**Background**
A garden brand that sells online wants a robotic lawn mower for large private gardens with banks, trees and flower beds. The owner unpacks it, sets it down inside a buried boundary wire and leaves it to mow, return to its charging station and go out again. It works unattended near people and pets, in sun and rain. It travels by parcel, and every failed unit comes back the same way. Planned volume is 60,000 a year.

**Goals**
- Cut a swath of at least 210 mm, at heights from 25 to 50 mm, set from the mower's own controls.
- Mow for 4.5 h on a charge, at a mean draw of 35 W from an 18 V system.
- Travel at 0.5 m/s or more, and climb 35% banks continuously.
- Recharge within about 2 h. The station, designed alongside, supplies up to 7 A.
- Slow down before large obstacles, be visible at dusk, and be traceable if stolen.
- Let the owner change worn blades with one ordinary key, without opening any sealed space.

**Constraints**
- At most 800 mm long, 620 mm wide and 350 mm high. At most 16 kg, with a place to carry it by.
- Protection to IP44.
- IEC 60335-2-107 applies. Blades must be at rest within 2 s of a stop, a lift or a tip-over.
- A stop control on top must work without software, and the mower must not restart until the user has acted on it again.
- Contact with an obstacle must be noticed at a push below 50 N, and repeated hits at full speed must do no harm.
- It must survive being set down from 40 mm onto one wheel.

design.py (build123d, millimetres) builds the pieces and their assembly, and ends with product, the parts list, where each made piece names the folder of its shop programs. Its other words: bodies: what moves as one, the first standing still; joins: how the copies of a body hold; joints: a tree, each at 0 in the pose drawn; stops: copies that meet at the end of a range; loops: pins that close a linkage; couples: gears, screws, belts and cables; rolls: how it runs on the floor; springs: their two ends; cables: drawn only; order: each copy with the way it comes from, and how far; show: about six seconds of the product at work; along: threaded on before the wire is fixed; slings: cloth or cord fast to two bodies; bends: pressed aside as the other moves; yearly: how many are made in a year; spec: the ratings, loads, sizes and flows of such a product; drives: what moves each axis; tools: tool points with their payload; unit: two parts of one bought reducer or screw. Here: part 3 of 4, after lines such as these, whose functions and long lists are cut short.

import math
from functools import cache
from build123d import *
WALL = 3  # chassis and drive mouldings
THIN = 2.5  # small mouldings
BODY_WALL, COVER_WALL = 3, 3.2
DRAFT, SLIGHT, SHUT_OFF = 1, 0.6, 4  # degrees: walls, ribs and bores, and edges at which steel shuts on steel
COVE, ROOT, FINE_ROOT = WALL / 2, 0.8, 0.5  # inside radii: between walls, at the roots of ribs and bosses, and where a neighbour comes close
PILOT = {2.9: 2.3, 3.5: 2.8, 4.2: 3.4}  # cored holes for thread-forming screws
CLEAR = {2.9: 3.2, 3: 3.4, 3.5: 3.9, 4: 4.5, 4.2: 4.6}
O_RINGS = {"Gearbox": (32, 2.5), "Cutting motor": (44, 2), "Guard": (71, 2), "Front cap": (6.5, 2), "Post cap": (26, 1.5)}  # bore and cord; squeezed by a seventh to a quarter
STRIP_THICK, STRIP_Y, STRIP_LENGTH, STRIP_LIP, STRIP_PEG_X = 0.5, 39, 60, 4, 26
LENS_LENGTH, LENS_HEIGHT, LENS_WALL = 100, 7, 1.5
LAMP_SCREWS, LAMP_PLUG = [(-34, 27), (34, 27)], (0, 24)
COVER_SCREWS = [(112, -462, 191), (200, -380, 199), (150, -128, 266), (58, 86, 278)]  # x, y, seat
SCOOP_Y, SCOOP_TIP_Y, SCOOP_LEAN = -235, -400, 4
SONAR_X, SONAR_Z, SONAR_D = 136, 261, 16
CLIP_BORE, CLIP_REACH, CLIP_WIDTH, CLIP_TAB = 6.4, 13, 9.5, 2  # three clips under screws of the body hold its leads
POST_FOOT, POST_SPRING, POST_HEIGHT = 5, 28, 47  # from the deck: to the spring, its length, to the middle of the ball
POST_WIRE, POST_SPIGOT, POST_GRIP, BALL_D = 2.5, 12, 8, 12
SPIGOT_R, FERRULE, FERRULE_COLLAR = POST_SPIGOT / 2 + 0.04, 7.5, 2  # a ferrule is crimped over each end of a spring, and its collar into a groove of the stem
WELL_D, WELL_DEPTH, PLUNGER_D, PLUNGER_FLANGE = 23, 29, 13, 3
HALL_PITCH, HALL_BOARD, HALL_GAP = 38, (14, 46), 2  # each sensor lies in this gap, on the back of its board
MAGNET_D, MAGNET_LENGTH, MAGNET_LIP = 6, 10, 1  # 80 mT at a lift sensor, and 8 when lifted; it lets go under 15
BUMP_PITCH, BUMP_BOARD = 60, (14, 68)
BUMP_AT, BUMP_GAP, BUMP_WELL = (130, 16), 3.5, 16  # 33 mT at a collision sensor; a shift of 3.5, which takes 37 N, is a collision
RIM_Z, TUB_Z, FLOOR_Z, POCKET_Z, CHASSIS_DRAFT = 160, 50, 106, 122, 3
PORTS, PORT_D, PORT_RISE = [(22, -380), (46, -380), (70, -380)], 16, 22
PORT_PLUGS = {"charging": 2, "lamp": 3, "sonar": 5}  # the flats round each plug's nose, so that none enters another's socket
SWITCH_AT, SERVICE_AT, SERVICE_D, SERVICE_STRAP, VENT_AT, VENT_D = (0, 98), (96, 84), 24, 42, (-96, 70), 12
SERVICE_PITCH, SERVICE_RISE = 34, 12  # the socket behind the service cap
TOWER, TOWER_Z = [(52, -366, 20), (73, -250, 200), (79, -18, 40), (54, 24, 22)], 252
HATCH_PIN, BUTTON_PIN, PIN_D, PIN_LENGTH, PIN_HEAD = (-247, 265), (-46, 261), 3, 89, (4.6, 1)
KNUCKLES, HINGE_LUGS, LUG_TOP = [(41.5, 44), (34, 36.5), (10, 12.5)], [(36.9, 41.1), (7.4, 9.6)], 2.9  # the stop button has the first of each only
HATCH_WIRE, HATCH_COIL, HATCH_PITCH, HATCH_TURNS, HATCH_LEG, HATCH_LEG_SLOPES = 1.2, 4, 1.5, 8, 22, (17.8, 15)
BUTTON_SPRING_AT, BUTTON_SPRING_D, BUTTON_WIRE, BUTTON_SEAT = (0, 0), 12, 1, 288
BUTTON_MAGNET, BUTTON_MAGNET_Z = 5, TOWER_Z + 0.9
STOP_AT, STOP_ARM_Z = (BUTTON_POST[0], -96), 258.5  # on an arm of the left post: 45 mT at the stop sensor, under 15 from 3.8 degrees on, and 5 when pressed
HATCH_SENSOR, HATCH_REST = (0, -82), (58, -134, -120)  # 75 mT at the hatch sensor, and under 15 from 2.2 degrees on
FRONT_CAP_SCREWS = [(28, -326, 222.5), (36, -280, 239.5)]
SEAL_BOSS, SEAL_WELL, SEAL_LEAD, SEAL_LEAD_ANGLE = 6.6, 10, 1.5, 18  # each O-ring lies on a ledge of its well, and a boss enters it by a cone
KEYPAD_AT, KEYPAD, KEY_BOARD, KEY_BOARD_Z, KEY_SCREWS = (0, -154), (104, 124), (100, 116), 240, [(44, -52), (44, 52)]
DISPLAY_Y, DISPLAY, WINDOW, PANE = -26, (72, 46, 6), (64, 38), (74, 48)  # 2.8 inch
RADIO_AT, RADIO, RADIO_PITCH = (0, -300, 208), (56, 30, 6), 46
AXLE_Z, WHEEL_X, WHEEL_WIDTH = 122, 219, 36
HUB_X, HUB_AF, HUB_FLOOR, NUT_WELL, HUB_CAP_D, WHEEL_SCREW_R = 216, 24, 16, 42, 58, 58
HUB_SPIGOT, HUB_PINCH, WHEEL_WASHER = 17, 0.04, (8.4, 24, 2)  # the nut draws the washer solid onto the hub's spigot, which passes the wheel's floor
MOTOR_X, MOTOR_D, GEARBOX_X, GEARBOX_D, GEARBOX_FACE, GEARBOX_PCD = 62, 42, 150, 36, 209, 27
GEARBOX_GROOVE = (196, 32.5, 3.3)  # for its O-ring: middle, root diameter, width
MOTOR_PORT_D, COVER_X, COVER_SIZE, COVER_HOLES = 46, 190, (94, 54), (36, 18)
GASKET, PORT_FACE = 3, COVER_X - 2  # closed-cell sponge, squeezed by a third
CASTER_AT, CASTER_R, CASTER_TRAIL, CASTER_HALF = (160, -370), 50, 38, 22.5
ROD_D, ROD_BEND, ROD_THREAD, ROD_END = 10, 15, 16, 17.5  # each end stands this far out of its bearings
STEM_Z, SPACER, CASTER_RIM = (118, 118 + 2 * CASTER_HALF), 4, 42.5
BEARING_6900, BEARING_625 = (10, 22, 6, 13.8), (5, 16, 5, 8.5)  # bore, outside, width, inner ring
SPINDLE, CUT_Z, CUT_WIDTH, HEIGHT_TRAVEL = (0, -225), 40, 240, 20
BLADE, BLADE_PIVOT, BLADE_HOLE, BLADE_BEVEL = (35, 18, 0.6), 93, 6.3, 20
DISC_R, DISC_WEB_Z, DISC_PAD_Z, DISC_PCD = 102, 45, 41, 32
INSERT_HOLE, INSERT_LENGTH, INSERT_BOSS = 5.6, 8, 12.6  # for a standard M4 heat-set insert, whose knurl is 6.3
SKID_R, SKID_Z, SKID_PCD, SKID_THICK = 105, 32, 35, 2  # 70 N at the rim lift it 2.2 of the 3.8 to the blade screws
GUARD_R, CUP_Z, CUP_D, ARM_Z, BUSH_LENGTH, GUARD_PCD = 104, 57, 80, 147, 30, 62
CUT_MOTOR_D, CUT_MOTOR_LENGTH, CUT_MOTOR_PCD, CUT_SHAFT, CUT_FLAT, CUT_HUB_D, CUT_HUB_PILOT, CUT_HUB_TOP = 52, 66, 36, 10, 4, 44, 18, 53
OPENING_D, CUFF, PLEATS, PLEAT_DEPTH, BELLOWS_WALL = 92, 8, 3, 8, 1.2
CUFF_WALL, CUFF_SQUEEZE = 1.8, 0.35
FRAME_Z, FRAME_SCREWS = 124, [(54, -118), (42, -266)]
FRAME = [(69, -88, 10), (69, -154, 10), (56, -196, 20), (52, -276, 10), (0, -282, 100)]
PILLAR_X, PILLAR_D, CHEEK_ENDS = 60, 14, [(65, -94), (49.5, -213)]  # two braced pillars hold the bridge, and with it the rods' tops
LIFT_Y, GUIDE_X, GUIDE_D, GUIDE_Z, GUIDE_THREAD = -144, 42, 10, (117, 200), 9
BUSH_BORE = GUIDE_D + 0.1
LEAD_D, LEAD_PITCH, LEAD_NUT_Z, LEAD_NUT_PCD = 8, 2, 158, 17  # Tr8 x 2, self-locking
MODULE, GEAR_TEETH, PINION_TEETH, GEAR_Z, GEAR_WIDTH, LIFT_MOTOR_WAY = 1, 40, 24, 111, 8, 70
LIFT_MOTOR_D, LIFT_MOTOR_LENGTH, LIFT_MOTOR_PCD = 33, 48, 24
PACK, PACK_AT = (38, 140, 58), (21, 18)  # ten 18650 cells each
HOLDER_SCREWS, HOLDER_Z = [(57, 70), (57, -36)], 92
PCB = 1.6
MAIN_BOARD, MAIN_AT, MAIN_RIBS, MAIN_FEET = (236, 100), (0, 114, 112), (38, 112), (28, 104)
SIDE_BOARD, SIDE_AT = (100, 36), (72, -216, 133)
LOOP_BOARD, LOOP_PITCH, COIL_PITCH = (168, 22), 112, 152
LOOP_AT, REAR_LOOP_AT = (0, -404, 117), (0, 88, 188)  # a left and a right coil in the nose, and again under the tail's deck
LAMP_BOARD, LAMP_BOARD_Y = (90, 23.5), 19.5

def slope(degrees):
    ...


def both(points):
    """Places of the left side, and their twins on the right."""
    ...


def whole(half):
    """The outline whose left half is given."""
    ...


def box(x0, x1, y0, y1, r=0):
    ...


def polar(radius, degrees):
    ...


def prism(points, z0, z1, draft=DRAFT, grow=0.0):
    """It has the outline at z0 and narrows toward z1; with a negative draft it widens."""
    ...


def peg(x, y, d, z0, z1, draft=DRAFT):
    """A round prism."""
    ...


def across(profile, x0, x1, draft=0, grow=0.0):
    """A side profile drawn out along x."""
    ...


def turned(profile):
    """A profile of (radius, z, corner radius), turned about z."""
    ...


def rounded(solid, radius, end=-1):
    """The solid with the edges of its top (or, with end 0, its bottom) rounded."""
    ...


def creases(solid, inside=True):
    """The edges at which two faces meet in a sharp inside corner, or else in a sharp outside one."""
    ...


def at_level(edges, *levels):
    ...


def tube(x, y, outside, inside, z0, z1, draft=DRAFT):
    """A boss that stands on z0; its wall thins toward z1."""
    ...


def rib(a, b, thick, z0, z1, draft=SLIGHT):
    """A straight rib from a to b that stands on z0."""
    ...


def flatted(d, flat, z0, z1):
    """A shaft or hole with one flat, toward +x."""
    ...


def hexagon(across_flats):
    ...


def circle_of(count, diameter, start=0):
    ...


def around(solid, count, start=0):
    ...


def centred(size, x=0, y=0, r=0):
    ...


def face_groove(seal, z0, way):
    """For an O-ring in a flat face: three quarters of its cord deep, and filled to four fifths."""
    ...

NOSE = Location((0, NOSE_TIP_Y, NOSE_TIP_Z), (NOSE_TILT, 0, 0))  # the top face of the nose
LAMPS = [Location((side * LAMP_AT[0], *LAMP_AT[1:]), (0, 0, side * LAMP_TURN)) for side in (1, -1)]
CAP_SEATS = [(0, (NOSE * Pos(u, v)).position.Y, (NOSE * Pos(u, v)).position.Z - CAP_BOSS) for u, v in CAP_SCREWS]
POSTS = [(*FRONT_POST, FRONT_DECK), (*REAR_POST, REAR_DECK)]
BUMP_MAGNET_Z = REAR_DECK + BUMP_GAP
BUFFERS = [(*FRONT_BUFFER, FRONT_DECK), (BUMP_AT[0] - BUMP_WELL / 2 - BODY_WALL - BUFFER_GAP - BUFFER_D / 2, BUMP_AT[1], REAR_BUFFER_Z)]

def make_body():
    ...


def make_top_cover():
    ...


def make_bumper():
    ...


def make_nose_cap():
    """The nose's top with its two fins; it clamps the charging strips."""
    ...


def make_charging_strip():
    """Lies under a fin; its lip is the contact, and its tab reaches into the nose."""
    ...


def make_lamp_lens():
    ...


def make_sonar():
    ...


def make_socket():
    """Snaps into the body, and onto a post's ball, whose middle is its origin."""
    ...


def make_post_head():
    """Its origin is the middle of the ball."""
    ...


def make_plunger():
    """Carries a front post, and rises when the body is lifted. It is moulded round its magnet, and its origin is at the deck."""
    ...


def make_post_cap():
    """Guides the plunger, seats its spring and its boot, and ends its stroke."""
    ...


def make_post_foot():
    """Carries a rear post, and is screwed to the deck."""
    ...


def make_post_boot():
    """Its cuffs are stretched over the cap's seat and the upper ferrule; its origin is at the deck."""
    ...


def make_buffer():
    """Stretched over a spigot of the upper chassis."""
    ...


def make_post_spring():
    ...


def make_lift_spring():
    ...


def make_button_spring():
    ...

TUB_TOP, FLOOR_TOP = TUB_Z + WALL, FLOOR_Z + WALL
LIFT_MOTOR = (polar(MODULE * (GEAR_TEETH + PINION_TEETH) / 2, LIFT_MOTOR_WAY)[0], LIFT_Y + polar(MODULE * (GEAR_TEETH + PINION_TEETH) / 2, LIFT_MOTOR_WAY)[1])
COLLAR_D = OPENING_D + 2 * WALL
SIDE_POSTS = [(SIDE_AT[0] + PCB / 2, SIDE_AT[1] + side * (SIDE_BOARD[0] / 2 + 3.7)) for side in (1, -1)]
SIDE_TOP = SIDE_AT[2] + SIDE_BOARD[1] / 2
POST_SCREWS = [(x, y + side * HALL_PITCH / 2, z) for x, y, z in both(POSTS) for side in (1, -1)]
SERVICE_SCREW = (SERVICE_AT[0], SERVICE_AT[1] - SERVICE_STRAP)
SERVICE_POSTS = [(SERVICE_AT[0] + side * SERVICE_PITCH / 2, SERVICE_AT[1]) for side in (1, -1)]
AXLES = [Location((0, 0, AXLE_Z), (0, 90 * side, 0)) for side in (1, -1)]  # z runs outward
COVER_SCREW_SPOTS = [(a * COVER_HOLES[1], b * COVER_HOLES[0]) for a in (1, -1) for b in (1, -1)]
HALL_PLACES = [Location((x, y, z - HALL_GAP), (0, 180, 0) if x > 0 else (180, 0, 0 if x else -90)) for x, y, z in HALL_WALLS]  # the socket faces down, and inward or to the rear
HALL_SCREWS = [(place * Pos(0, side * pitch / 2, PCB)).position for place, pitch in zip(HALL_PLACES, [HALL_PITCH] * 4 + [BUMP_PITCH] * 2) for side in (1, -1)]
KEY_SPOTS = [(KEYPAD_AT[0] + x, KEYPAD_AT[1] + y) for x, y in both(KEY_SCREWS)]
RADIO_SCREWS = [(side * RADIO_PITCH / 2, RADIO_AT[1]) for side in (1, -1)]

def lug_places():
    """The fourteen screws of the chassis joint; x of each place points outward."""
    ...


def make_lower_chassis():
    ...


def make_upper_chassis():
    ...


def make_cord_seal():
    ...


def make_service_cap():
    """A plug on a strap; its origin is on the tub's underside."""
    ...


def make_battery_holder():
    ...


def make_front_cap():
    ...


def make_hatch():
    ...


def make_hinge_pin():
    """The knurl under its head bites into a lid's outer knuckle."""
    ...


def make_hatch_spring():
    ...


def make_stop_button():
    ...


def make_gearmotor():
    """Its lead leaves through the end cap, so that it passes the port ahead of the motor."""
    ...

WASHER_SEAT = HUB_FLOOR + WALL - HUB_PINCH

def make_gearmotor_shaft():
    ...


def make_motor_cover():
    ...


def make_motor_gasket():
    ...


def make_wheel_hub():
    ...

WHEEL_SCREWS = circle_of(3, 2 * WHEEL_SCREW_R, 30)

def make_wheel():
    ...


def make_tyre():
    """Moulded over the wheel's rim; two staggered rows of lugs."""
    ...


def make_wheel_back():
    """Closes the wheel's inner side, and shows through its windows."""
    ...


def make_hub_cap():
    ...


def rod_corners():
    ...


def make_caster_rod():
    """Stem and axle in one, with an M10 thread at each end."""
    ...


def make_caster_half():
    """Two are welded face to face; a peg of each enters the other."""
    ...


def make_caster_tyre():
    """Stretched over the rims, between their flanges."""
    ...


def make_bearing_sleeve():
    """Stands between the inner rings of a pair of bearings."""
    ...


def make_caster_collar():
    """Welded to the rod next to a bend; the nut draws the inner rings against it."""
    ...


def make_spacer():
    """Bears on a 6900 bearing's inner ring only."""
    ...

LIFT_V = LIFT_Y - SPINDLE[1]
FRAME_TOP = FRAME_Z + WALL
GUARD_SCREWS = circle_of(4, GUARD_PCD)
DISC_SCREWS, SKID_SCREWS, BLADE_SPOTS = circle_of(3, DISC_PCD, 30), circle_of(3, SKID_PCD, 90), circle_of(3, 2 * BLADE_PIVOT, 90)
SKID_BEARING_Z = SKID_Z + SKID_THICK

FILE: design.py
def make_cutting_frame():
    """Carries the guide rods, the bridge, the lead screw and the height motor. It is drawn in place."""
    _, seat, width, _ = BEARING_625
    (_, rear), (_, front), top = *CHEEK_ENDS, GUIDE_Z[1]
    gable = across([(rear, FRAME_Z), (rear, FRAME_TOP + 8), (LIFT_Y + 9, top - 6), (LIFT_Y - 9, top - 6), (front, RIM_Z - 4), (front, FRAME_Z)], -100, 100)
    with BuildPart() as part:
        add(prism(whole(FRAME), FRAME_Z, FRAME_TOP))
        add([peg(*SPINDLE, OPENING_D + 3, FRAME_Z, FLOOR_TOP + 1), peg(*SPINDLE, OPENING_D + 3, FRAME_TOP, RIM_Z) & prism(box(-60, 60, -300, SPINDLE[1] + 14), FRAME_TOP, RIM_Z)])
        add([peg(side * GUIDE_X, LIFT_Y, GUIDE_D + 5.5, FRAME_Z, GUIDE_Z[0] - WALL) for side in (1, -1)] + [peg(0, LIFT_Y, seat + 5.5, FRAME_Z, FRAME_TOP - width - 2)])
        add([rib((side * (GUIDE_X - 6), -196), (side * GUIDE_X, LIFT_Y - 5), 2.2, FRAME_Z, GUIDE_Z[0] - 2) for side in (1, -1)])
        for side in (1, -1):
            x = side * PILLAR_X
            add([peg(x, LIFT_Y, PILLAR_D, FRAME_Z, top), *[rib((x, LIFT_Y), (side * u, v), 3.6, FRAME_Z, top) & gable for u, v in CHEEK_ENDS]])
        fillet(creases(part.part).filter_by_position(Axis.Z, FRAME_TOP + 1, top), ROOT)
        fillet(at_level(creases(part.part), FRAME_Z), ROOT)
        fillet(at_level(creases(part.part), FRAME_TOP), FINE_ROOT)
        add([hole for x in (PILLAR_X, -PILLAR_X) for hole in (peg(x, LIFT_Y, PILLAR_D - 5.5, FRAME_Z, top - 14), peg(x, LIFT_Y, PILOT[3.5] + 0.1, top, top - 11.5, SLIGHT))], mode=Mode.SUBTRACT)
        add([peg(*SPINDLE, OPENING_D - 3.4, FRAME_Z, RIM_Z, -SLIGHT), peg(*SPINDLE, OPENING_D - 3.4, FRAME_Z, FLOOR_TOP, -DRAFT)], mode=Mode.SUBTRACT)
        add([hole for side in (1, -1) for hole in (peg(side * GUIDE_X, LIFT_Y, GUIDE_D + 0.05, GUIDE_Z[0], FRAME_TOP, -SLIGHT), peg(side * GUIDE_X, LIFT_Y, CLEAR[4], GUIDE_Z[0], GUIDE_Z[0] - WALL, 0))], mode=Mode.SUBTRACT)
        add([peg(0, LIFT_Y, seat - 0.04, FRAME_TOP, FRAME_TOP - width, 0), peg(0, LIFT_Y, 11, FRAME_TOP, FRAME_TOP - width - 2, 0), peg(*LIFT_MOTOR, 10.2, FRAME_Z, FRAME_TOP, 0)], mode=Mode.SUBTRACT)
        add([peg(LIFT_MOTOR[0] + dx, LIFT_MOTOR[1], CLEAR[3], FRAME_Z, FRAME_TOP, 0) for dx, _ in circle_of(2, LIFT_MOTOR_PCD)], mode=Mode.SUBTRACT)
        add([peg(x, y, CLEAR[4.2], FRAME_Z, FRAME_TOP, 0) for x, y in both(FRAME_SCREWS)], mode=Mode.SUBTRACT)
    return part.part


def cup_room():
    return rounded(peg(0, 0, CUP_D - 2 * WALL, CUP_Z + WALL, ARM_Z + BUSH_LENGTH, -DRAFT), COVE, 0)


def make_carrier():
    """The cutting motor's cup, on a ribbed arm as deep as its bushes, which slide on the guide rods. The unit nods at about 55 Hz, above the disc's 38."""
    top, rim, edge = ARM_Z + WALL, ARM_Z + BUSH_LENGTH, GUIDE_X + 9.5
    webs = [((side * u, v), (side * GUIDE_X, LIFT_V)) for side in (1, -1) for u, v in ((37, 15), (0, CUP_D / 2))]
    mouth = CUP_D + 2 * (ARM_Z - CUP_Z) * slope(DRAFT) + 1
    with BuildPart() as part:
        add([rounded(peg(0, 0, CUP_D, CUP_Z, ARM_Z, -DRAFT), 1, 0), peg(0, 0, mouth + 2 * COVE, ARM_Z, top)])
        add(prism(whole([(39.5, 12), (edge, LIFT_V - 8, 10), (edge, LIFT_V + 12, 8)]), ARM_Z, top))
        add(peg(0, 0, mouth, ARM_Z, rim, SLIGHT))
        fillet(at_level(creases(part.part), ARM_Z), COVE)
        add([peg(side * GUIDE_X, LIFT_V, GUIDE_D + 6.5, top, rim, SLIGHT) for side in (1, -1)] + [peg(dx, LIFT_V, 6.4, top, LEAD_NUT_Z) for dx, _ in circle_of(2, LEAD_NUT_PCD)])
        add([rib(a, b, 3.2, top, rim - 1) for a, b in webs])
        add(cup_room(), mode=Mode.SUBTRACT)
        fillet([edge for edge in creases(part.part) if abs((edge % 0.5).Z) > 0.8 and edge.length > 10], ROOT)
        fillet(at_level(creases(part.part), top), FINE_ROOT)
        add([peg(x, y, 8, CUP_Z + 1, CUP_Z + 14) for x, y in GUARD_SCREWS])
        add([peg(side * GUIDE_X, LIFT_V, BUSH_BORE, ARM_Z, ARM_Z + BUSH_LENGTH, 0) for side in (1, -1)] + [peg(0, LIFT_V, 10.4, ARM_Z, LEAD_NUT_Z, -DRAFT)], mode=Mode.SUBTRACT)
        add([peg(dx, LIFT_V, PILOT[2.9], LEAD_NUT_Z, top - 1, SLIGHT) for dx, _ in circle_of(2, LEAD_NUT_PCD)] + [peg(x, y, PILOT[3.5], CUP_Z, CUP_Z + 12, SLIGHT) for x, y in GUARD_SCREWS], mode=Mode.SUBTRACT)
        add([peg(0, 0, 22.1, CUP_Z, CUP_Z + WALL, 0)] + [peg(x, y, CLEAR[4], CUP_Z, CUP_Z + WALL, 0) for x, y in circle_of(4, CUT_MOTOR_PCD, 45)], mode=Mode.SUBTRACT)
        add([face_groove("Cutting motor", CUP_Z + WALL, -1), face_groove("Guard", CUP_Z, 1)], mode=Mode.SUBTRACT)
    return part.part


def make_guide_rod():
    """Tapped M4 at both ends."""
    length = GUIDE_Z[1] - GUIDE_Z[0]
    with BuildPart() as part:
        Cylinder(GUIDE_D / 2, length, align=(Align.CENTER, Align.CENTER, Align.MIN))
        chamfer(part.edges().filter_by(GeomType.CIRCLE), 0.5)
        add([peg(0, 0, 4, 0, GUIDE_THREAD, 0), peg(0, 0, 3.3, 0, GUIDE_THREAD + 3, 0), peg(0, 0, 4, length, length - GUIDE_THREAD, 0), peg(0, 0, 3.3, length, length - GUIDE_THREAD - 3, 0)], mode=Mode.SUBTRACT)
    return part.part


def make_bridge():
    """Ties the rods' tops to the frame's pillars, and bears the lead screw's upper end; z = 0 rests on the rods."""
    plan, stop = centred((2 * PILLAR_X + 18, 24), r=6), ARM_Z + BUSH_LENGTH + HEIGHT_TRAVEL - GUIDE_Z[1]
    with BuildPart() as part:
        add(rounded(prism(plan, stop, WALL), 1.5))
        add(prism(plan, stop, 0, DRAFT, -2), mode=Mode.SUBTRACT)
        add([peg(side * GUIDE_X, 0, GUIDE_D + 4.5, 0, stop) for side in (1, -1)])
        add([rib((-PILLAR_X - 3, y), (PILLAR_X + 3, y), 2.2, WALL - 1, WALL + 7) for y in (-7, 7)])
        add([hole for side in (1, -1) for hole in (peg(side * GUIDE_X, 0, GUIDE_D + 0.05, 0, stop, -DRAFT), peg(side * GUIDE_X, 0, CLEAR[4], 0, WALL, 0))] + [peg(0, 0, 5.2, 0, WALL, 0)], mode=Mode.SUBTRACT)
        add([peg(side * PILLAR_X, 0, CLEAR[3.5], 0, WALL, 0) for side in (1, -1)], mode=Mode.SUBTRACT)
    return part.part


def make_lead_screw():
    with BuildPart() as part:
        add([flatted(5, 2, GEAR_Z, GEAR_Z + GEAR_WIDTH), peg(0, 0, 5, GEAR_Z + GEAR_WIDTH, GUIDE_Z[1] + WALL, 0), peg(0, 0, LEAD_D, FRAME_TOP, GUIDE_Z[1] - 0.3, 0)])
    return part.part


def make_lead_nut():
    with BuildPart() as part:
        add([peg(0, 0, LEAD_NUT_PCD + 7, 0, 3, 0), peg(0, 0, 10.2, 0, -10, 0)])
        add([peg(0, 0, LEAD_D + 0.1, -10, 3, 0), *[peg(x, y, CLEAR[2.9], 0, 3, 0) for x, y in circle_of(2, LEAD_NUT_PCD)]], mode=Mode.SUBTRACT)
    return part.part


def spur_gear(teeth):
    """Involute teeth of 20 degrees on a web; the hub is pressed onto a 5 mm shaft with a flat."""
    pitch, angle, backlash = MODULE * teeth / 2, math.radians(20), 0.08
    base, root, tip = pitch * math.cos(angle), pitch - 1.25 * MODULE, pitch + MODULE
    involute = lambda a: math.tan(a) - a
    half = lambda r: math.degrees((math.pi * MODULE / 2 - backlash) / (2 * pitch) + involute(angle) - involute(math.acos(min(base / r, 1))))
    edges = []
    for k in range(teeth):
        at = 360 * k / teeth
        rise, fall = ([polar(r, at + way * half(r)) for r in (root, pitch, tip)] for way in (-1, 1))
        edges += [Edge.make_three_point_arc(*rise), Edge.make_line(rise[2], fall[2]), Edge.make_three_point_arc(*fall[::-1]), Edge.make_line(fall[0], polar(root, at + 360 / teeth - half(root)))]
    with BuildPart() as part:
        extrude(Face(Wire(edges)), GEAR_WIDTH, dir=(0, 0, 1))
        add(tube(0, 0, 2 * root - 4.5, 10, GEAR_WIDTH, THIN, 2), mode=Mode.SUBTRACT)
        add(flatted(4.96, 1.98, 0, GEAR_WIDTH), mode=Mode.SUBTRACT)
    return part.part


def make_lift_gear():
    return spur_gear(GEAR_TEETH)


def make_lift_pinion():
    return spur_gear(PINION_TEETH)


def make_lift_motor():
    r = LIFT_MOTOR_D / 2
    with BuildPart() as part:
        add(turned([(2.55, -2), (5, -2), (5, 0), (r, 0), (r, 20), (r - 1, 20), (r - 1, LIFT_MOTOR_LENGTH, 1.5), (5, LIFT_MOTOR_LENGTH), (5, LIFT_MOTOR_LENGTH + 3), (0, LIFT_MOTOR_LENGTH + 3), (0, 12), (2.55, 12)]))
        add([peg(x, y, 3, 0, 7, 0) for x, y in circle_of(2, LIFT_MOTOR_PCD)], mode=Mode.SUBTRACT)
    return part.part


def make_lift_motor_shaft():
    end = GEAR_Z - FRAME_TOP
    with BuildPart() as part:
        add([flatted(5, 2, end, end + GEAR_WIDTH), peg(0, 0, 5, end + GEAR_WIDTH, 11.9, 0)])
    return part.part


def make_cutting_motor():
    r, foot = CUT_MOTOR_D / 2, CUP_Z + WALL
    top = foot + CUT_MOTOR_LENGTH
    with BuildPart() as part:
        add(turned([(6.6, CUP_Z), (11, CUP_Z), (11, foot), (r, foot, 1), (r, top, 2), (r - 8, top), (r - 9, top + 5), (7, top + 5), (7, top + 10), (4, top + 10), (4, top - 8),
                    (r - 9, top - 8), (r - 9, foot + 14), (6.6, foot + 14)]))
        add([peg(x, y, 4, foot, foot + 9, 0) for x, y in circle_of(4, CUT_MOTOR_PCD, 45)], mode=Mode.SUBTRACT)
    return part.part


def make_cutting_rotor():
    foot = CUP_Z + WALL
    top = foot + CUT_MOTOR_LENGTH
    with BuildPart() as part:
        add(turned([(0, CUT_HUB_TOP), (6.5, CUT_HUB_TOP), (6.5, foot + 14.1), (CUT_MOTOR_D / 2 - 9.5, foot + 14.1), (CUT_MOTOR_D / 2 - 9.5, top - 8.1), (3.95, top - 8.1), (3.95, top + 13), (0, top + 13)]))
        add(flatted(CUT_SHAFT, CUT_FLAT, SKID_BEARING_Z + 0.3, CUT_HUB_TOP))
        add(peg(0, 0, 5, SKID_BEARING_Z, SKID_BEARING_Z + 12, 0), mode=Mode.SUBTRACT)
    return part.part


def make_disc_hub():
    flange, foot = DISC_WEB_Z + WALL, SKID_BEARING_Z + BEARING_6900[2] + SPACER
    with BuildPart() as part:
        add([peg(0, 0, CUT_HUB_D, flange, CUT_HUB_TOP, 0), peg(0, 0, CUT_HUB_PILOT, foot, flange, 0)])
        add([flatted(CUT_SHAFT + 0.06, CUT_FLAT + 0.03, foot, CUT_HUB_TOP), *[peg(x, y, 4, flange, CUT_HUB_TOP, 0) for x, y in DISC_SCREWS]], mode=Mode.SUBTRACT)
    return part.part


def disc_underside():
    return [(CUT_HUB_PILOT / 2 + 0.1, DISC_WEB_Z), (30, DISC_WEB_Z), (BLADE_PIVOT - 9, DISC_PAD_Z), (DISC_R - 0.2, DISC_PAD_Z)]


def make_cutting_disc():
    under, rim = disc_underside(), DISC_PAD_Z + 8
    with BuildPart() as part:
        add(turned([*under, (DISC_R, rim), (DISC_R - 2.3, rim), (DISC_R - THIN, DISC_PAD_Z + WALL, 1), *[(r, z + WALL) for r, z in under[2::-1]]]))
        add([peg(x, y, INSERT_BOSS, DISC_PAD_Z + 1, DISC_PAD_Z + INSERT_LENGTH + 1) for x, y in BLADE_SPOTS])
        add([peg(x, y, INSERT_HOLE, DISC_PAD_Z, DISC_PAD_Z + INSERT_LENGTH + 1, 0) for x, y in BLADE_SPOTS] + [peg(x, y, CLEAR[4], DISC_WEB_Z, DISC_WEB_Z + WALL, 0) for x, y in DISC_SCREWS], mode=Mode.SUBTRACT)
    return part.part


def blade_outline():
    tip = CUT_WIDTH / 2 - BLADE_PIVOT
    return box(tip - BLADE[0], tip, -BLADE[1] / 2, BLADE[1] / 2, 1)


def make_blade():
    """Both long edges are ground, for the disc turns both ways."""
    _, width, thick = BLADE
    run = thick / slope(BLADE_BEVEL)
    with BuildPart() as part:
        add(prism(blade_outline(), 0, thick, 0) & across([(-width / 2, 0), (width / 2, 0), (width / 2 - run, thick), (run - width / 2, thick)], -40, 40))
        Cylinder(BLADE_HOLE / 2, 2, mode=Mode.SUBTRACT)
    return part.part


BLADE_SCREW = [(0, 3.2), (5, 3.2, 0.5), (5, 1), (3, 1), (3, 0), (2, 0), (2, -7), (0, -7)]  # head, shoulder and M4 thread


def make_blade_screw():
    with BuildPart() as part:
        add(turned(BLADE_SCREW))
        add(prism(hexagon(2.5), 3.2, 1.2, 0), mode=Mode.SUBTRACT)
    return part.part


def make_guard():
    """Shields the disc from above, and takes the bellows' lower cuff."""
    under, r = CUP_Z - THIN, COLLAR_D / 2
    with BuildPart() as part:
        add(turned([(CUT_HUB_D / 2 + 2, under), (GUARD_R - 2.2, under, 1), (GUARD_R - 2, under - 3.5), (GUARD_R, under - 3.5), (GUARD_R - 0.3, CUP_Z, 2), (r + 0.05, CUP_Z), (r - 0.05, CUP_Z + CUFF), (r - 2.2, CUP_Z + CUFF),
                    (r - 2.4, CUP_Z), (CUT_HUB_D / 2 + 2, CUP_Z)]))
        add([peg(x, y, CLEAR[3.5], under, CUP_Z, 0) for x, y in GUARD_SCREWS], mode=Mode.SUBTRACT)
    return part.part


def bellows_line():
    """The bellows' inside; the upper cuff's mouth is chamfered for the root of the chassis' collar."""
    low, high, r = CUP_Z + CUFF + 1, FLOOR_Z - CUFF - 1, COLLAR_D / 2
    return [(r, CUP_Z), *[(r + PLEAT_DEPTH * (k % 2), low + (high - low) * k / (2 * PLEATS)) for k in range(2 * PLEATS + 1)], (r, FLOOR_Z - ROOT), (r + ROOT, FLOOR_Z)]


def make_bellows():
    line = bellows_line()
    cuff = COLLAR_D / 2 + CUFF_WALL
    seat = [(cuff + 1, 0), (cuff + 1, 1.5), (cuff, 1.5), (cuff, CUFF - 1.5), (cuff + 1, CUFF - 1.5), (cuff + 1, CUFF + 0.5)]  # a groove for the tie
    outer = [(r, CUP_Z + z) for r, z in seat] + [(r + 1.9 * BELLOWS_WALL, z) for r, z in line[2:-3]] + [(r, FLOOR_Z - z) for r, z in seat[::-1]]
    with BuildPart() as part:
        add(turned(line + outer[::-1]))
    return part.part


def make_bellows_clamp():
    bore = COLLAR_D + 2 * (CUFF_WALL - CUFF_SQUEEZE)
    with BuildPart() as part:
        add([tube(0, 0, bore + 2.6, bore, 0, 4.8, 0), prism(centred((5, 8), bore / 2 + 3.4), 0, 4.8, 0)])
    return part.part


def make_skid_holder():
    """Hangs on the skid plate's bearing."""
    _, seat, width, _ = BEARING_6900
    top = width + 1.8
    with BuildPart() as part:
        add([peg(0, 0, SKID_PCD + 11, 0, WALL), peg(0, 0, seat + 5, 0, top), *[peg(x, y, 6.4, 0, top) for x, y in SKID_SCREWS], *[rib((0, 0), (x, y), 2, 0, top - 1) for x, y in SKID_SCREWS]])
        add([peg(0, 0, seat - 0.04, 0, width, 0), peg(0, 0, 17, width, top, 0), *[peg(x, y, PILOT[2.9], 0, top, SLIGHT) for x, y in SKID_SCREWS]], mode=Mode.SUBTRACT)
    return part.part


def skid_holes():
    """(x, y, diameter): the middle, the three screws, three holes through which a key reaches the blade screws, and a small one between two of them."""
    return [(0, 0, 18), *[(x, y, CLEAR[2.9]) for x, y in SKID_SCREWS], *[(x, y, 12) for x, y in BLADE_SPOTS], (*polar(BLADE_PIVOT, 60), 4)]


def make_skid_plate():
    with BuildPart() as part:
        with BuildSketch():
            Circle(SKID_R)
            for x, y, d in skid_holes():
                with Locations((x, y)):
                    Circle(d / 2, mode=Mode.SUBTRACT)
        extrude(amount=SKID_THICK)
    return part.part


def make_bearing_cover():
    with BuildPart() as part:
        add(turned([(10, 0), (26, 0), (25.8, -2.2, 1), (11, -4.4, 3), (8, -5.2, 3), (0, -5.2), (0, -3.2), (7, -3.2, 2)]))
        add([hole for x, y in SKID_SCREWS for hole in (peg(x, y, CLEAR[2.9], 0, -2, 0), peg(x, y, 6.4, -2, -7, -2))], mode=Mode.SUBTRACT)
    return part.part


# ================================================================ Boards
def board(size, holes=(), radius=2):
    with BuildPart() as part:
        with BuildSketch():
            RectangleRounded(*size, radius)
            if holes:
                with Locations(*holes):
                    Circle(CLEAR[2.9] / 2, mode=Mode.SUBTRACT)
        extrude(amount=PCB)
    return part.part


BOARD_HOLES = {"loop": [(side * LOOP_PITCH / 2, 0) for side in (1, -1)], "key": both(KEY_SCREWS), "hall": [(0, side * HALL_PITCH / 2) for side in (1, -1)],
               "bump": [(0, side * BUMP_PITCH / 2) for side in (1, -1)], "lamp": [(u, v - LAMP_BOARD_Y) for u, v in LAMP_SCREWS]}


def make_main_board():
    return board(MAIN_BOARD)


def make_side_board():
    return board(SIDE_BOARD)


def make_loop_board():
    return board(LOOP_BOARD, BOARD_HOLES["loop"])


def make_key_board():
    return board(KEY_BOARD, BOARD_HOLES["key"])


def make_hall_board():
    return board(HALL_BOARD, BOARD_HOLES["hall"])


def make_bump_board():
    return board(BUMP_BOARD, BOARD_HOLES["bump"])


def make_lamp_board():
    return board(LAMP_BOARD, BOARD_HOLES["lamp"])


# ================================================================ Bought parts
def make_battery():
    with BuildPart() as part:
        Box(*PACK, align=(Align.CENTER, Align.CENTER, Align.MIN))
        fillet(part.edges().filter_by(Axis.Y), 7)
    return part.part


def make_keypad():
    keys = [(x, y) for x in (-34, -17, 0, 17, 34) for y in (12, 28)] + [(x, 46) for x in (-30, 30)]
    with BuildPart() as part:
        add(prism(centred(KEYPAD, r=10), 0, 1, 0))
        add([prism(centred((13, 11), x, y, 2), 1, 1.6, 20) for x, y in keys])
        add(prism(centred(PANE, 0, DISPLAY_Y, 3), 0, 1, 0, 0.2), mode=Mode.SUBTRACT)
    return part.part


def make_pane():
    with BuildPart() as part:
        with BuildSketch():
            RectangleRounded(*PANE, 3)
        extrude(amount=1)
    return part.part


def make_display():
    with BuildPart() as part:
        Box(*DISPLAY, align=(Align.CENTER, Align.CENTER, Align.MIN))
    return part.part


def make_radio():
    with BuildPart() as part:
        add([prism(centred(RADIO, r=2), 0, PCB, 0), prism(centred((25, 25), r=1), PCB, PCB + RADIO[2], 0), prism(centred((30, 24)), 0, -3, 0)])
        add([peg(x, 0, CLEAR[2.9], 0, PCB, 0) for x, _ in RADIO_SCREWS], mode=Mode.SUBTRACT)
    return part.part


def make_switch():
    with BuildPart() as part:
        add([prism(centred((19, 12.7)), 0, -11, 0), prism(centred((7.8, 4.8)), -11, -17.1, 0), prism(centred((21, 15)), 0, 2, 0), Plane.XZ * prism([(-8, 2), (8.3, 2), (8.3, 5), (0, 3.1), (-8, 2.4)], -5, 5, 0)])
        add([Plane.XZ * prism([(side * 9.4, -WALL), (side * 10.1, -WALL), (side * 9.4, -9)], -3, 3, 0) for side in (1, -1)])
    return part.part


def snap_plug(d):
    """A membrane vent or a rubber grommet, in a wall from z = 0 up."""
    r = d / 2 + 0.15
    with BuildPart() as part:
        add(turned([(0, -3), (r + 2.5, -3, 1.5), (r + 2.5, 0), (r, 0), (r, WALL), (r + 0.7, WALL), (r - 1.5, WALL + 3), (0, WALL + 3)]))
    return part.part


def plug_nose(lead):
    foot = WALL + 3
    return peg(0, 0, 10, foot, foot + 8, 0) - around(prism(box(4.2, 6, -4, 4), foot, foot + 8, 0), PORT_PLUGS[lead])


def make_grommet(lead):
    with BuildPart() as part:
        add([snap_plug(PORT_D), plug_nose(lead)])
    return part.part


def make_loom_socket(lead):
    """Its lead hangs out through the grommet's hole from when the loom is laid, so the body is plugged in from outside."""
    with BuildPart() as part:
        add(turned([(0, WALL + 3), (6.5, WALL + 3), (6.5, PORT_RISE - 4), (4.5, PORT_RISE), (0, PORT_RISE)]))
        add(plug_nose(lead), mode=Mode.SUBTRACT)
    return part.part

def make_lead_clip():
    """Its tab lies under z = 0, round a screw at the origin; the leads pass along x."""
    half, r = CLIP_WIDTH / 2, CLIP_BORE / 2
    with BuildPart() as part:
        add([prism(box(-half, half, -4.5, CLIP_REACH), 0, -CLIP_TAB, 0), Plane.YZ * peg(CLIP_REACH, -r - 1.2, CLIP_BORE + 2.4, -half, half, 0)])
        add([Plane.YZ * peg(CLIP_REACH, -r - 1.2, CLIP_BORE, -half, half, 0), peg(0, 0, CLEAR[3.5], 0, -CLIP_TAB, 0)], mode=Mode.SUBTRACT)
    return part.part


def make_post_ferrule():
    """The spring's end stands on z = 0."""
    bore, stem = POST_SPIGOT / 2 + POST_WIRE - 0.02, PLUNGER_D / 2 - 0.03
    with BuildPart() as part:
        add(turned([(stem, -FERRULE_COLLAR), (bore + 0.8, -FERRULE_COLLAR, 0.8), (bore + 0.8, FERRULE), (bore, FERRULE), (bore, 0), (stem, 0)]))
    return part.part


def make_service_socket():
    with BuildPart() as part:
        add([prism(centred((SERVICE_PITCH + 8, 14), r=4), 0, PCB, 0), peg(0, 0, 12, -8, 10, 0)])
        add([peg(0, 0, 8.5, -8, -1, 0), *[peg(side * SERVICE_PITCH / 2, 0, CLEAR[2.9], 0, PCB, 0) for side in (1, -1)]], mode=Mode.SUBTRACT)
    return part.part


def o_ring(seal):
    bore, cord = O_RINGS[seal]
    with BuildPart() as part:
        Torus((bore + cord) / 2, cord / 2)
    return part.part


def tapping_screw(d, length):
    head, height = {2.9: (5.5, 2.4), 3.5: (6.6, 2.9), 4.2: (8, 3.5)}[d]
    with BuildPart() as part:
        add(turned([(0, -length), (0.1 * d, -length), (d / 2, 0.8 * d - length), (d / 2, 0), (head / 2, 0), (head / 2, 0.58 * height), (0.325 * head, height), (0, height)]))
        add(prism(hexagon(0.7 * d), height, 0.4 * height, 0), mode=Mode.SUBTRACT)
    return part.part


def button_screw(d, length):
    head, height, key = {3: (5.7, 1.65, 2), 4: (7.6, 2.2, 2.5), 5: (9.5, 2.75, 3)}[d]
    with BuildPart() as part:
        add(turned([(0, -length), (0.38 * d, -length), (d / 2, 0.12 * d - length), (d / 2, 0), (head / 2, 0), (head / 2, 0.15 * height), (0.45 * head, 0.4 * height), (0.22 * head, height), (0, height)]))
        add(prism(hexagon(key), height, 0.35 * height, 0), mode=Mode.SUBTRACT)
    return part.part


def lock_nut(d):
    flats, height, overall = {8: (13, 6.8, 9.2), 10: (16, 8.4, 11.4)}[d]
    with BuildPart() as part:
        add([prism(hexagon(flats), 0, height, 0), peg(0, 0, 0.94 * flats, height, overall, 20)])
        Cylinder(d / 2, 30, mode=Mode.SUBTRACT)
    return part.part


def ring(bore, outside, length):
    with BuildPart() as part:
        add(tube(0, 0, outside, bore, 0, length, 0) if bore else peg(0, 0, outside, 0, length, 0))
    return part.part


# ================================================================ Places
OVER = Rot(180, 0, 0)
SPINDLE_PLACE, LIFT_PLACE = Pos(*SPINDLE), Pos(0, LIFT_Y)
WHEELS = [axle * Pos(0, 0, WHEEL_X) for axle in AXLES]
STEMS = [Pos(x, y) for x, y in both([CASTER_AT])]
CASTERS = [stem * Location((0, CASTER_TRAIL, CASTER_R), (0, 90, 0)) for stem in STEMS]  # z runs along the axle
PAIRS = [stem * Pos(0, 0, sum(STEM_Z) / 2) for stem in STEMS] + [caster * OVER for caster in CASTERS]  # the middle of each pair of bearings; z points to its nut
BLADES = [SPINDLE_PLACE * Rot(0, 0, 90 + 120 * k) * Pos(BLADE_PIVOT, 0) for k in range(3)]
GEAR_PLACE, PINION_PLACE = LIFT_PLACE * Rot(0, 0, LIFT_MOTOR_WAY), Pos(*LIFT_MOTOR) * Rot(0, 0, LIFT_MOTOR_WAY + 180 + 180 / PINION_TEETH)
ALL_POSTS = both(POSTS)
PIN_PLACES = [Location((KNUCKLES[0][1] + 0.1, y, z), (0, 90, 0)) for y, z in (HATCH_PIN, BUTTON_PIN)]
HATCH_SPRING_PLACE = Pos(0, 0, (PIN_D + HATCH_WIRE) / 2 - HATCH_COIL) * Plane((0, *HATCH_PIN), x_dir=(0, 1, 0), z_dir=(1, 0, 0)).location  # it hangs on the pin
BOARD_PLACES = {"main": Location(MAIN_AT, (90, 0, 0)), "side": Plane(SIDE_AT, x_dir=(0, 1, 0), z_dir=(1, 0, 0)).location, "loop": Pos(LOOP_AT), "key": Location((*KEYPAD_AT, KEY_BOARD_Z + PCB), (0, 180, 0))}
REAR_LOOP = Pos(REAR_LOOP_AT) * OVER
CLIP_SEATS = [*both(COVER_SCREWS[:1]), CAP_SEATS[1]]
CLIPS = [Location((x, y, z - BODY_WALL), (0, 0, 0 if x else 90)) for x, y, z in CLIP_SEATS]
LAMP_BOARDS = [lamp * Pos(0, LAMP_BOARD_Y) for lamp in LAMPS]

if __name__ == "__main__":
    screw_29, screw_35, screw_42, long_42 = tapping_screw(2.9, 9.5), tapping_screw(3.5, 13), tapping_screw(4.2, 13), tapping_screw(4.2, 16)
    screw_m3, screw_m4, short_m4 = button_screw(3, 8), button_screw(4, 10), button_screw(4, 8)
    bore, outside, width, inner = BEARING_6900
    inner_ring, outer_ring = ring(bore, inner, width), ring(inner + 0.6, outside, width)
    magnet, pin, m10_nut, clip, loop_board = ring(0, MAGNET_D, MAGNET_LENGTH), make_hinge_pin(), lock_nut(ROD_D), make_lead_clip(), make_loop_board()
    post_foot, boot, cap_seal, buffer = make_post_foot(), make_post_boot(), o_ring("Post cap"), make_buffer()
    gearbox_seal, boss_seal, collar, ferrule = o_ring("Gearbox"), o_ring("Front cap"), make_caster_collar(), make_post_ferrule()
    battery, hall_board, bump_board, lamp_board, lamp_lens, sonar, strip = make_battery(), make_hall_board(), make_bump_board(), make_lamp_board(), make_lamp_lens(), make_sonar(), make_charging_strip()
    gearmotor, gearmotor_shaft, motor_cover, motor_gasket = make_gearmotor(), make_gearmotor_shaft(), make_motor_cover(), make_motor_gasket()
    wheel_hub, wheel, tyre, wheel_back, hub_cap = make_wheel_hub(), make_wheel(), make_tyre(), make_wheel_back(), make_hub_cap()
    caster_rod, caster_half, caster_tyre, sleeve, spacer = make_caster_rod(), make_caster_half(), make_caster_tyre(), make_bearing_sleeve(), make_spacer()
    plunger, post_cap, lift_spring, post_spring, post_head, socket = make_plunger(), make_post_cap(), make_lift_spring(), make_post_spring(), make_post_head(), make_socket()
    guide_rod, blade, blade_screw, clamp = make_guide_rod(), make_blade(), make_blade_screw(), make_bellows_clamp()

    assembly = Compound(children=[
        Location() * make_lower_chassis(),  # Lower chassis-1
        Location() * make_cord_seal(),  # Cord seal-1
        Location() * make_upper_chassis(),  # Upper chassis-1
        *[place * Pos(0, 0, WALL) * long_42 for place in lug_places()],  # Chassis screw
        Pos(*SWITCH_AT, TUB_Z) * OVER * make_switch(),  # Main switch-1
        Pos(*VENT_AT, TUB_Z) * snap_plug(VENT_D),  # Vent-1
        Pos(*SERVICE_AT, TUB_Z) * make_service_cap(),  # Service cap-1
        Pos(*SERVICE_SCREW, TUB_Z - 2) * OVER * screw_29,  # Service cap screw-1
        Pos(*SERVICE_AT, TUB_Z + SERVICE_RISE) * make_service_socket(),  # Service socket-1
        *[Pos(x, y, TUB_Z + SERVICE_RISE + PCB) * screw_29 for x, y in SERVICE_POSTS],  # Service socket screw
        Pos(*PORTS[0], FLOOR_Z) * make_grommet("charging"),  # Grommet-1
        Pos(*PORTS[0], FLOOR_Z) * make_loom_socket("charging"),  # Loom socket-1
        Pos(*PORTS[1], FLOOR_Z) * make_grommet("lamp"),  # Lamp grommet-1
        Pos(*PORTS[1], FLOOR_Z) * make_loom_socket("lamp"),  # Lamp loom socket-1
        Pos(*PORTS[2], FLOOR_Z) * make_grommet("sonar"),  # Sonar grommet-1
        Pos(*PORTS[2], FLOOR_Z) * make_loom_socket("sonar"),  # Sonar loom socket-1
        *[Pos(x, y, TUB_TOP) * battery for x, y in both([PACK_AT])],  # Battery
        Location() * make_battery_holder(),  # Battery holder-1
        *[Pos(x, y, HOLDER_Z + THIN) * screw_42 for x, y in both(HOLDER_SCREWS)],  # Holder screw
        BOARD_PLACES["main"] * make_main_board(),  # Main board-1
        BOARD_PLACES["side"] * make_side_board(),  # Side board-1
        *[Pos(x, y, SIDE_TOP + 0.2) * ring(4.3, 9, 0.8) for x, y in SIDE_POSTS],  # Side board washer
        *[Pos(x, y, SIDE_TOP + 1) * screw_29 for x, y in SIDE_POSTS],  # Side board screw
        *[place * loop_board for place in (BOARD_PLACES["loop"], REAR_LOOP)],  # Loop board
        *[place * Pos(u, v, PCB) * screw_29 for place in (BOARD_PLACES["loop"], REAR_LOOP) for u, v in BOARD_HOLES["loop"]],  # Loop board screw
        *[place * hall_board for place in HALL_PLACES[:4]],  # Hall board
        *[place * bump_board for place in HALL_PLACES[4:]],  # Bump board
        *[Pos(spot) * OVER * screw_29 for spot in HALL_SCREWS],  # Hall board screw
        BOARD_PLACES["key"] * make_key_board(),  # Key board-1
        *[Pos(x, y, KEY_BOARD_Z) * OVER * screw_29 for x, y in KEY_SPOTS],  # Key board screw
        Pos(0, KEYPAD_AT[1] + DISPLAY_Y, KEY_BOARD_Z + PCB) * make_display(),  # Display-1
        Pos(*KEYPAD_AT, TOWER_Z) * make_keypad(),  # Keypad-1
        Pos(0, KEYPAD_AT[1] + DISPLAY_Y, TOWER_Z) * make_pane(),  # Display glass-1
        Pos(RADIO_AT) * make_radio(),  # Radio module-1
        *[Pos(x, y, RADIO_AT[2]) * OVER * screw_29 for x, y in RADIO_SCREWS],  # Radio screw

        Location() * make_front_cap(),  # Front cap-1
        *[Pos(x, y, z - WALL) * OVER * screw_35 for x, y, z in both(FRONT_CAP_SCREWS)],  # Front cap screw
        *[Pos(x, y, z + SEAL_LEAD + O_RINGS["Front cap"][1] / 2) * boss_seal for x, y, z in both(FRONT_CAP_SCREWS)],  # Front cap seal
        Location() * make_hatch(),  # Hatch-1
        HATCH_SPRING_PLACE * make_hatch_spring(),  # Hatch spring-1
        Location() * make_stop_button(),  # Stop button-1
        Pos(*BUTTON_SPRING_AT, TOWER_Z) * make_button_spring(),  # Button spring-1
        Pos(*STOP_AT, BUTTON_MAGNET_Z) * ring(0, BUTTON_MAGNET, BUTTON_MAGNET),  # Button magnet-1
        Pos(*HATCH_SENSOR, BUTTON_MAGNET_Z) * magnet,  # Hatch magnet-1
        *[place * pin for place in PIN_PLACES],  # Hinge pin

        *[axle * gearmotor for axle in AXLES],  # Wheel motor
        *[axle * gearmotor_shaft for axle in AXLES],  # Wheel motor shaft
        *[axle * motor_cover for axle in AXLES],  # Motor cover
        *[axle * Pos(0, 0, COVER_X - GASKET) * motor_gasket for axle in AXLES],  # Motor gasket
        *[axle * Pos(0, 0, GEARBOX_GROOVE[0]) * gearbox_seal for axle in AXLES],  # Gearbox seal
        *[axle * Pos(u, v, GEARBOX_FACE + WALL) * screw_m4 for axle in AXLES for u, v in circle_of(4, GEARBOX_PCD, 45)],  # Gearbox screw
        *[axle * Pos(u, v, COVER_X + WALL) * screw_42 for axle in AXLES for u, v in COVER_SCREW_SPOTS],  # Motor cover screw
        *[axle * Pos(0, 0, HUB_X) * wheel_hub for axle in AXLES],  # Wheel hub
        *[place * wheel for place in WHEELS],  # Wheel
        *[place * tyre for place in WHEELS],  # Tyre
        *[place * wheel_back for place in WHEELS],  # Wheel back
        *[place * Pos(x, y, 1) * OVER * screw_35 for place in WHEELS for x, y in WHEEL_SCREWS],  # Wheel back screw
        *[place * Pos(0, 0, WASHER_SEAT) * ring(*WHEEL_WASHER) for place in WHEELS],  # Wheel washer
        *[place * Pos(0, 0, WASHER_SEAT + WHEEL_WASHER[2]) * lock_nut(8) for place in WHEELS],  # Wheel nut
        *[place * hub_cap for place in WHEELS],  # Hub cap

        *[stem * caster_rod for stem in STEMS],  # Caster rod
        *[caster * side * caster_half for caster in CASTERS for side in (Location(), Rot(0, 180, 0))],  # Caster half
        *[caster * caster_tyre for caster in CASTERS],  # Caster tyre
        *[pair * Pos(0, 0, z) * inner_ring for pair in PAIRS for z in (-CASTER_HALF, CASTER_HALF - width)],  # Caster bearing inner ring
        *[pair * Pos(0, 0, z) * outer_ring for pair in PAIRS for z in (-CASTER_HALF, CASTER_HALF - width)],  # Caster bearing outer ring
        *[pair * Pos(0, 0, width - CASTER_HALF) * sleeve for pair in PAIRS],  # Bearing sleeve
        *[pair * Pos(0, 0, -CASTER_HALF - SPACER) * collar for pair in PAIRS],  # Caster collar
        *[pair * Pos(0, 0, CASTER_HALF) * spacer for pair in PAIRS],  # Caster spacer
        *[pair * Pos(0, 0, CASTER_HALF + SPACER) * m10_nut for pair in PAIRS],  # Caster nut

        Location() * make_cutting_frame(),  # Cutting frame-1
        *[Pos(x, y, FRAME_TOP) * long_42 for x, y in both(FRAME_SCREWS)],  # Frame screw
        *[Pos(x, y, GUIDE_Z[0]) * guide_rod for x, y in both([(GUIDE_X, LIFT_Y)])],  # Guide rod
        *[Pos(x, y, z) * way * screw_m4 for z, way in ((GUIDE_Z[0] - WALL, OVER), (GUIDE_Z[1] + WALL, Location())) for x, y in both([(GUIDE_X, LIFT_Y)])],  # Guide rod screw
        LIFT_PLACE * Pos(0, 0, GUIDE_Z[1]) * make_bridge(),  # Bridge-1
        *[Pos(x, y, GUIDE_Z[1] + WALL) * screw_35 for x, y in both([(PILLAR_X, LIFT_Y)])],  # Bridge screw
        LIFT_PLACE * Pos(0, 0, FRAME_TOP - BEARING_625[2]) * ring(BEARING_625[0], BEARING_625[3], BEARING_625[2]),  # Thrust bearing inner ring-1
        LIFT_PLACE * Pos(0, 0, FRAME_TOP - BEARING_625[2]) * ring(BEARING_625[3] + 0.6, BEARING_625[1], BEARING_625[2]),  # Thrust bearing outer ring-1
        GEAR_PLACE * make_lead_screw(),  # Lead screw-1
        LIFT_PLACE * Pos(0, 0, LEAD_NUT_Z) * make_lead_nut(),  # Lead nut-1
        *[LIFT_PLACE * Pos(x, y, LEAD_NUT_Z + 3) * screw_29 for x, y in circle_of(2, LEAD_NUT_PCD)],  # Lead nut screw
        GEAR_PLACE * Pos(0, 0, GEAR_Z) * make_lift_gear(),  # Height gear-1
        PINION_PLACE * Pos(0, 0, GEAR_Z) * make_lift_pinion(),  # Height pinion-1
        Pos(*LIFT_MOTOR, FRAME_TOP) * make_lift_motor(),  # Height motor-1
        PINION_PLACE * Pos(0, 0, FRAME_TOP) * make_lift_motor_shaft(),  # Height motor shaft-1
        *[Pos(*LIFT_MOTOR, FRAME_Z) * Pos(x, y) * OVER * screw_m3 for x, y in circle_of(2, LIFT_MOTOR_PCD)],  # Height motor screw
        SPINDLE_PLACE * make_carrier(),  # Carrier-1
        SPINDLE_PLACE * make_cutting_motor(),  # Cutting motor-1
        SPINDLE_PLACE * make_cutting_rotor(),  # Cutting rotor-1
        *[SPINDLE_PLACE * Pos(x, y, CUP_Z) * OVER * screw_m4 for x, y in circle_of(4, CUT_MOTOR_PCD, 45)],  # Cutting motor screw
        SPINDLE_PLACE * Pos(0, 0, CUP_Z + WALL - 0.75) * o_ring("Cutting motor"),  # Cutting motor seal-1
        SPINDLE_PLACE * Pos(0, 0, CUP_Z + 0.75) * o_ring("Guard"),  # Guard seal-1
        SPINDLE_PLACE * make_guard(),  # Guard-1
        *[SPINDLE_PLACE * Pos(x, y, CUP_Z - THIN) * OVER * screw_35 for x, y in GUARD_SCREWS],  # Guard screw
        SPINDLE_PLACE * make_bellows(),  # Bellows-1
        *[SPINDLE_PLACE * Pos(0, 0, z + 1.6) * clamp for z in (CUP_Z, FLOOR_Z - CUFF)],  # Bellows clamp
        SPINDLE_PLACE * make_disc_hub(),  # Disc hub-1
        SPINDLE_PLACE * make_cutting_disc(),  # Cutting disc-1
        *[SPINDLE_PLACE * Pos(x, y, DISC_WEB_Z) * OVER * short_m4 for x, y in DISC_SCREWS],  # Disc screw
        *[place * Pos(0, 0, DISC_PAD_Z) * ring(4, INSERT_HOLE + 0.08, INSERT_LENGTH) for place in BLADES],  # Blade insert
        *[place * Pos(0, 0, CUT_Z) * blade for place in BLADES],  # Blade
        *[place * Pos(0, 0, DISC_PAD_Z) * OVER * blade_screw for place in BLADES],  # Blade screw
        SPINDLE_PLACE * Pos(0, 0, SKID_BEARING_Z + width) * spacer,  # Skid spacer-1
        SPINDLE_PLACE * Pos(0, 0, SKID_BEARING_Z) * inner_ring,  # Skid bearing inner ring-1
        SPINDLE_PLACE * Pos(0, 0, SKID_BEARING_Z) * outer_ring,  # Skid bearing outer ring-1
        SPINDLE_PLACE * Pos(0, 0, SKID_BEARING_Z - 1.6) * ring(6.4, 12, 1.6),  # Spindle washer-1
        SPINDLE_PLACE * Pos(0, 0, SKID_BEARING_Z - 1.6) * OVER * button_screw(5, 12),  # Spindle screw-1
        SPINDLE_PLACE * Pos(0, 0, SKID_BEARING_Z) * make_skid_holder(),  # Skid holder-1
        SPINDLE_PLACE * Pos(0, 0, SKID_Z) * make_skid_plate(),  # Skid plate-1
        SPINDLE_PLACE * Pos(0, 0, SKID_Z) * make_bearing_cover(),  # Bearing cover-1
        *[SPINDLE_PLACE * Pos(x, y, SKID_Z - 2) * OVER * screw_29 for x, y in SKID_SCREWS],  # Skid screw

        *[Pos(x, y, z) * plunger for x, y, z in ALL_POSTS[:2]],  # Plunger
        *[Pos(x, y, z - WELL_DEPTH + MAGNET_LIP) * magnet for x, y, z in ALL_POSTS[:2]],  # Lift magnet
        *[Pos(x, y, z - WELL_DEPTH + PLUNGER_FLANGE) * lift_spring for x, y, z in ALL_POSTS[:2]],  # Lift spring
        *[Pos(x, y, z) * post_cap for x, y, z in ALL_POSTS[:2]],  # Post cap
        *[Pos(x, y, z + O_RINGS["Post cap"][1] * 3 / 8) * cap_seal for x, y, z in ALL_POSTS[:2]],  # Post cap seal
        *[Pos(x, y, z) * boot for x, y, z in ALL_POSTS[:2]],  # Post boot
        *[Pos(x, y, z) * post_foot for x, y, z in ALL_POSTS[2:]],  # Post foot
        *[Pos(x, y, z + THIN) * screw_29 for x, y, z in POST_SCREWS],  # Post cap screw
        *[Pos(spot) * buffer for spot in both(BUFFERS)],  # Buffer
        *[Pos(x, y, z + POST_FOOT) * post_spring for x, y, z in ALL_POSTS],  # Post spring
        *[Pos(x, y, z + POST_FOOT + rise) * way * ferrule for rise, way in ((0, Location()), (POST_SPRING, OVER)) for x, y, z in ALL_POSTS],  # Post ferrule
        *[Pos(x, y, z + POST_HEIGHT) * post_head for x, y, z in ALL_POSTS],  # Post head
        *[Pos(x, y, z + POST_HEIGHT) * socket for x, y, z in ALL_POSTS],  # Socket

        Location() * make_body(),  # Body-1
        *[Pos(x, y, BUMP_MAGNET_Z) * magnet for x, y in both([BUMP_AT])],  # Collision magnet
        Location() * make_top_cover(),  # Top cover-1
        *[Pos(x, y, z - BODY_WALL - CLIP_TAB * ((x, y, z) in CLIP_SEATS)) * OVER * screw_35 for x, y, z in both(COVER_SCREWS)],  # Cover screw
        Location() * make_bumper(),  # Bumper-1
        Location() * make_nose_cap(),  # Nose cap-1
        *[Pos(x, y, z - BODY_WALL - CLIP_TAB * ((x, y, z) in CLIP_SEATS)) * OVER * screw_35 for x, y, z in CAP_SEATS],  # Nose cap screw
        *[place * clip for place in CLIPS],  # Lead clip
        *[NOSE * Location((0, STRIP_Y, 0), (0, 0, turn)) * strip for turn in (0, 180)],  # Charging strip
        *[place * lamp_board for place in LAMP_BOARDS],  # Lamp board
        *[lamp * lamp_lens for lamp in LAMPS],  # Lamp lens
        *[lamp * Pos(u, v, PCB + LENS_WALL) * screw_29 for lamp in LAMPS for u, v in LAMP_SCREWS],  # Lamp screw
        *[Location(spot, (90, 0, 0)) * sonar for spot in both([(SONAR_X, SCOOP_Y, SONAR_Z)])],  # Ultrasonic sensor
    ])


# ================================================================ Product
def made(folder, material, finish, **more):
    return {"folder": folder, "material": material, "finish": finish, **more}


def bought(name, finish=None, grams=None, **more):
    return {"bought": name, **({"finish": finish, "grams": grams} if finish else {}), **more}


def thread(male, d, start, end):
    return {"male": male, "d": d, "pitch": {3: 0.5, 4: 0.7, 5: 0.8, 8: 1.25, 10: 1.5}[d], "from": list(start), "to": list(end)}


def tapped(d, spots, z0, z1):
    return [thread(False, d, (x, y, z0), (x, y, z1)) for x, y in spots]


def copies(name, last, first=1):
    return [f"{name}-{k}" for k in range(first, last + 1)]


def share(k, **counts):
    """The copies that belong to the k-th of several like groups."""
    return [copy for name, count in counts.items() for copy in copies(name.replace("_", " "), k * count, (k - 1) * count + 1)]


def xyz(place, *local):
    return list((place * Pos(*local)).position)


def put(names, way=None, travel=40, **more):
    return {"put": [names] if isinstance(names, str) else names, **({"from": way, "travel": travel} if way else {}), **more}


def group(name, steps, way, travel):
    return [{"group": name, "steps": steps}, put("@" + name, way, travel)]


def joint(name, kind, on, moves, at, axis, **more):
    return {"name": name, "type": kind, "on": on, "moves": moves, "at": list(at), "axis": axis, **more}


X, Y, UP, DOWN, AHEAD = [1, 0, 0], [0, 1, 0], [0, 0, 1], [0, 0, -1], [0, -1, 0]
SIDES = [(1, "left", 1), (2, "right", -1)]
CORNER_NAMES = ["front left", "front right", "rear left", "rear right"]
POST_BASES = ["left plunger", "right plunger", "chassis", "chassis"]
GREY, GLOSS, DARK, BLACK, ORANGE, PALE, RUBBER = "#747572 plastic", "#484b53 plastic", "#33332f plastic", "black plastic", "#e4502a plastic", "#94948e plastic", "black rubber"
WHEEL_DRIVE = "brushless gear motor 42 mm, 18 V 25 W, 50:1 in two stages, with spring-applied brake 0.1 N m 5 W, Hall sensors, lip seal, O-ring groove and axial lead"
DISC_DRIVE = "brushless motor 52 mm, 18 V 45 W, 2300 rpm, with Hall sensors and lip seal"
HEIGHT_DRIVE, LEAD_SCREW = "DC gear motor 33 mm, 18 V 4 W, 220 rpm, with encoder", "lead screw Tr8x2 with flanged nut, machined ends"
CHARGING_PLUG, LAMP_PLUG_SET, SONAR_PLUG = (f"coded in-line plug and socket, {rating}, with a moulded-on grommet for a 16 mm hole" for rating in ("2 poles, 10 A", "4 poles, 2 A", "6 poles, 2 A"))
ROD_ENDS = rod_corners()[0], rod_corners()[-1]

PIECES = {
    "Body": made("body", "ASA", GREY),
    "Top cover": made("top_cover", "ASA", GLOSS),
    "Bumper": made("bumper", "TPE", RUBBER),
    "Nose cap": made("nose_cap", "ASA", GREY),
    "Charging strip": made("charging_strip", "phosphor bronze", "nickel"),
    "Lamp lens": made("lamp_lens", "PC", "clear"),
    "Socket": made("socket", "rubber EPDM", RUBBER),
    "Post head": made("post_head", "acetal (POM)", BLACK),
    "Post spring": made("post_spring", "stainless steel 304", "stainless steel"),
    "Plunger": made("plunger", "acetal (POM)", BLACK),
    "Post cap": made("post_cap", "PA6-GF30", BLACK),
    "Post foot": made("post_foot", "acetal (POM)", BLACK),
    "Post boot": made("post_boot", "rubber EPDM", RUBBER),
    "Buffer": made("buffer", "rubber EPDM", RUBBER),
    "Lift spring": made("lift_spring", "stainless steel 304", "stainless steel"),
    "Lower chassis": made("lower_chassis", "ASA", DARK),
    "Upper chassis": made("upper_chassis", "ASA", DARK),
    "Service cap": made("service_cap", "TPE", RUBBER),
    "Battery holder": made("battery_holder", "PP", BLACK),
    "Front cap": made("front_cap", "ASA", GLOSS),
    "Hatch": made("hatch", "ASA", GLOSS),
    "Hatch spring": made("hatch_spring", "stainless spring steel 301", "stainless steel"),
    "Hinge pin": made("hinge_pin", "stainless steel 304", "stainless steel"),
    "Stop button": made("stop_button", "ASA", ORANGE),
    "Button spring": made("button_spring", "stainless steel 304", "stainless steel"),
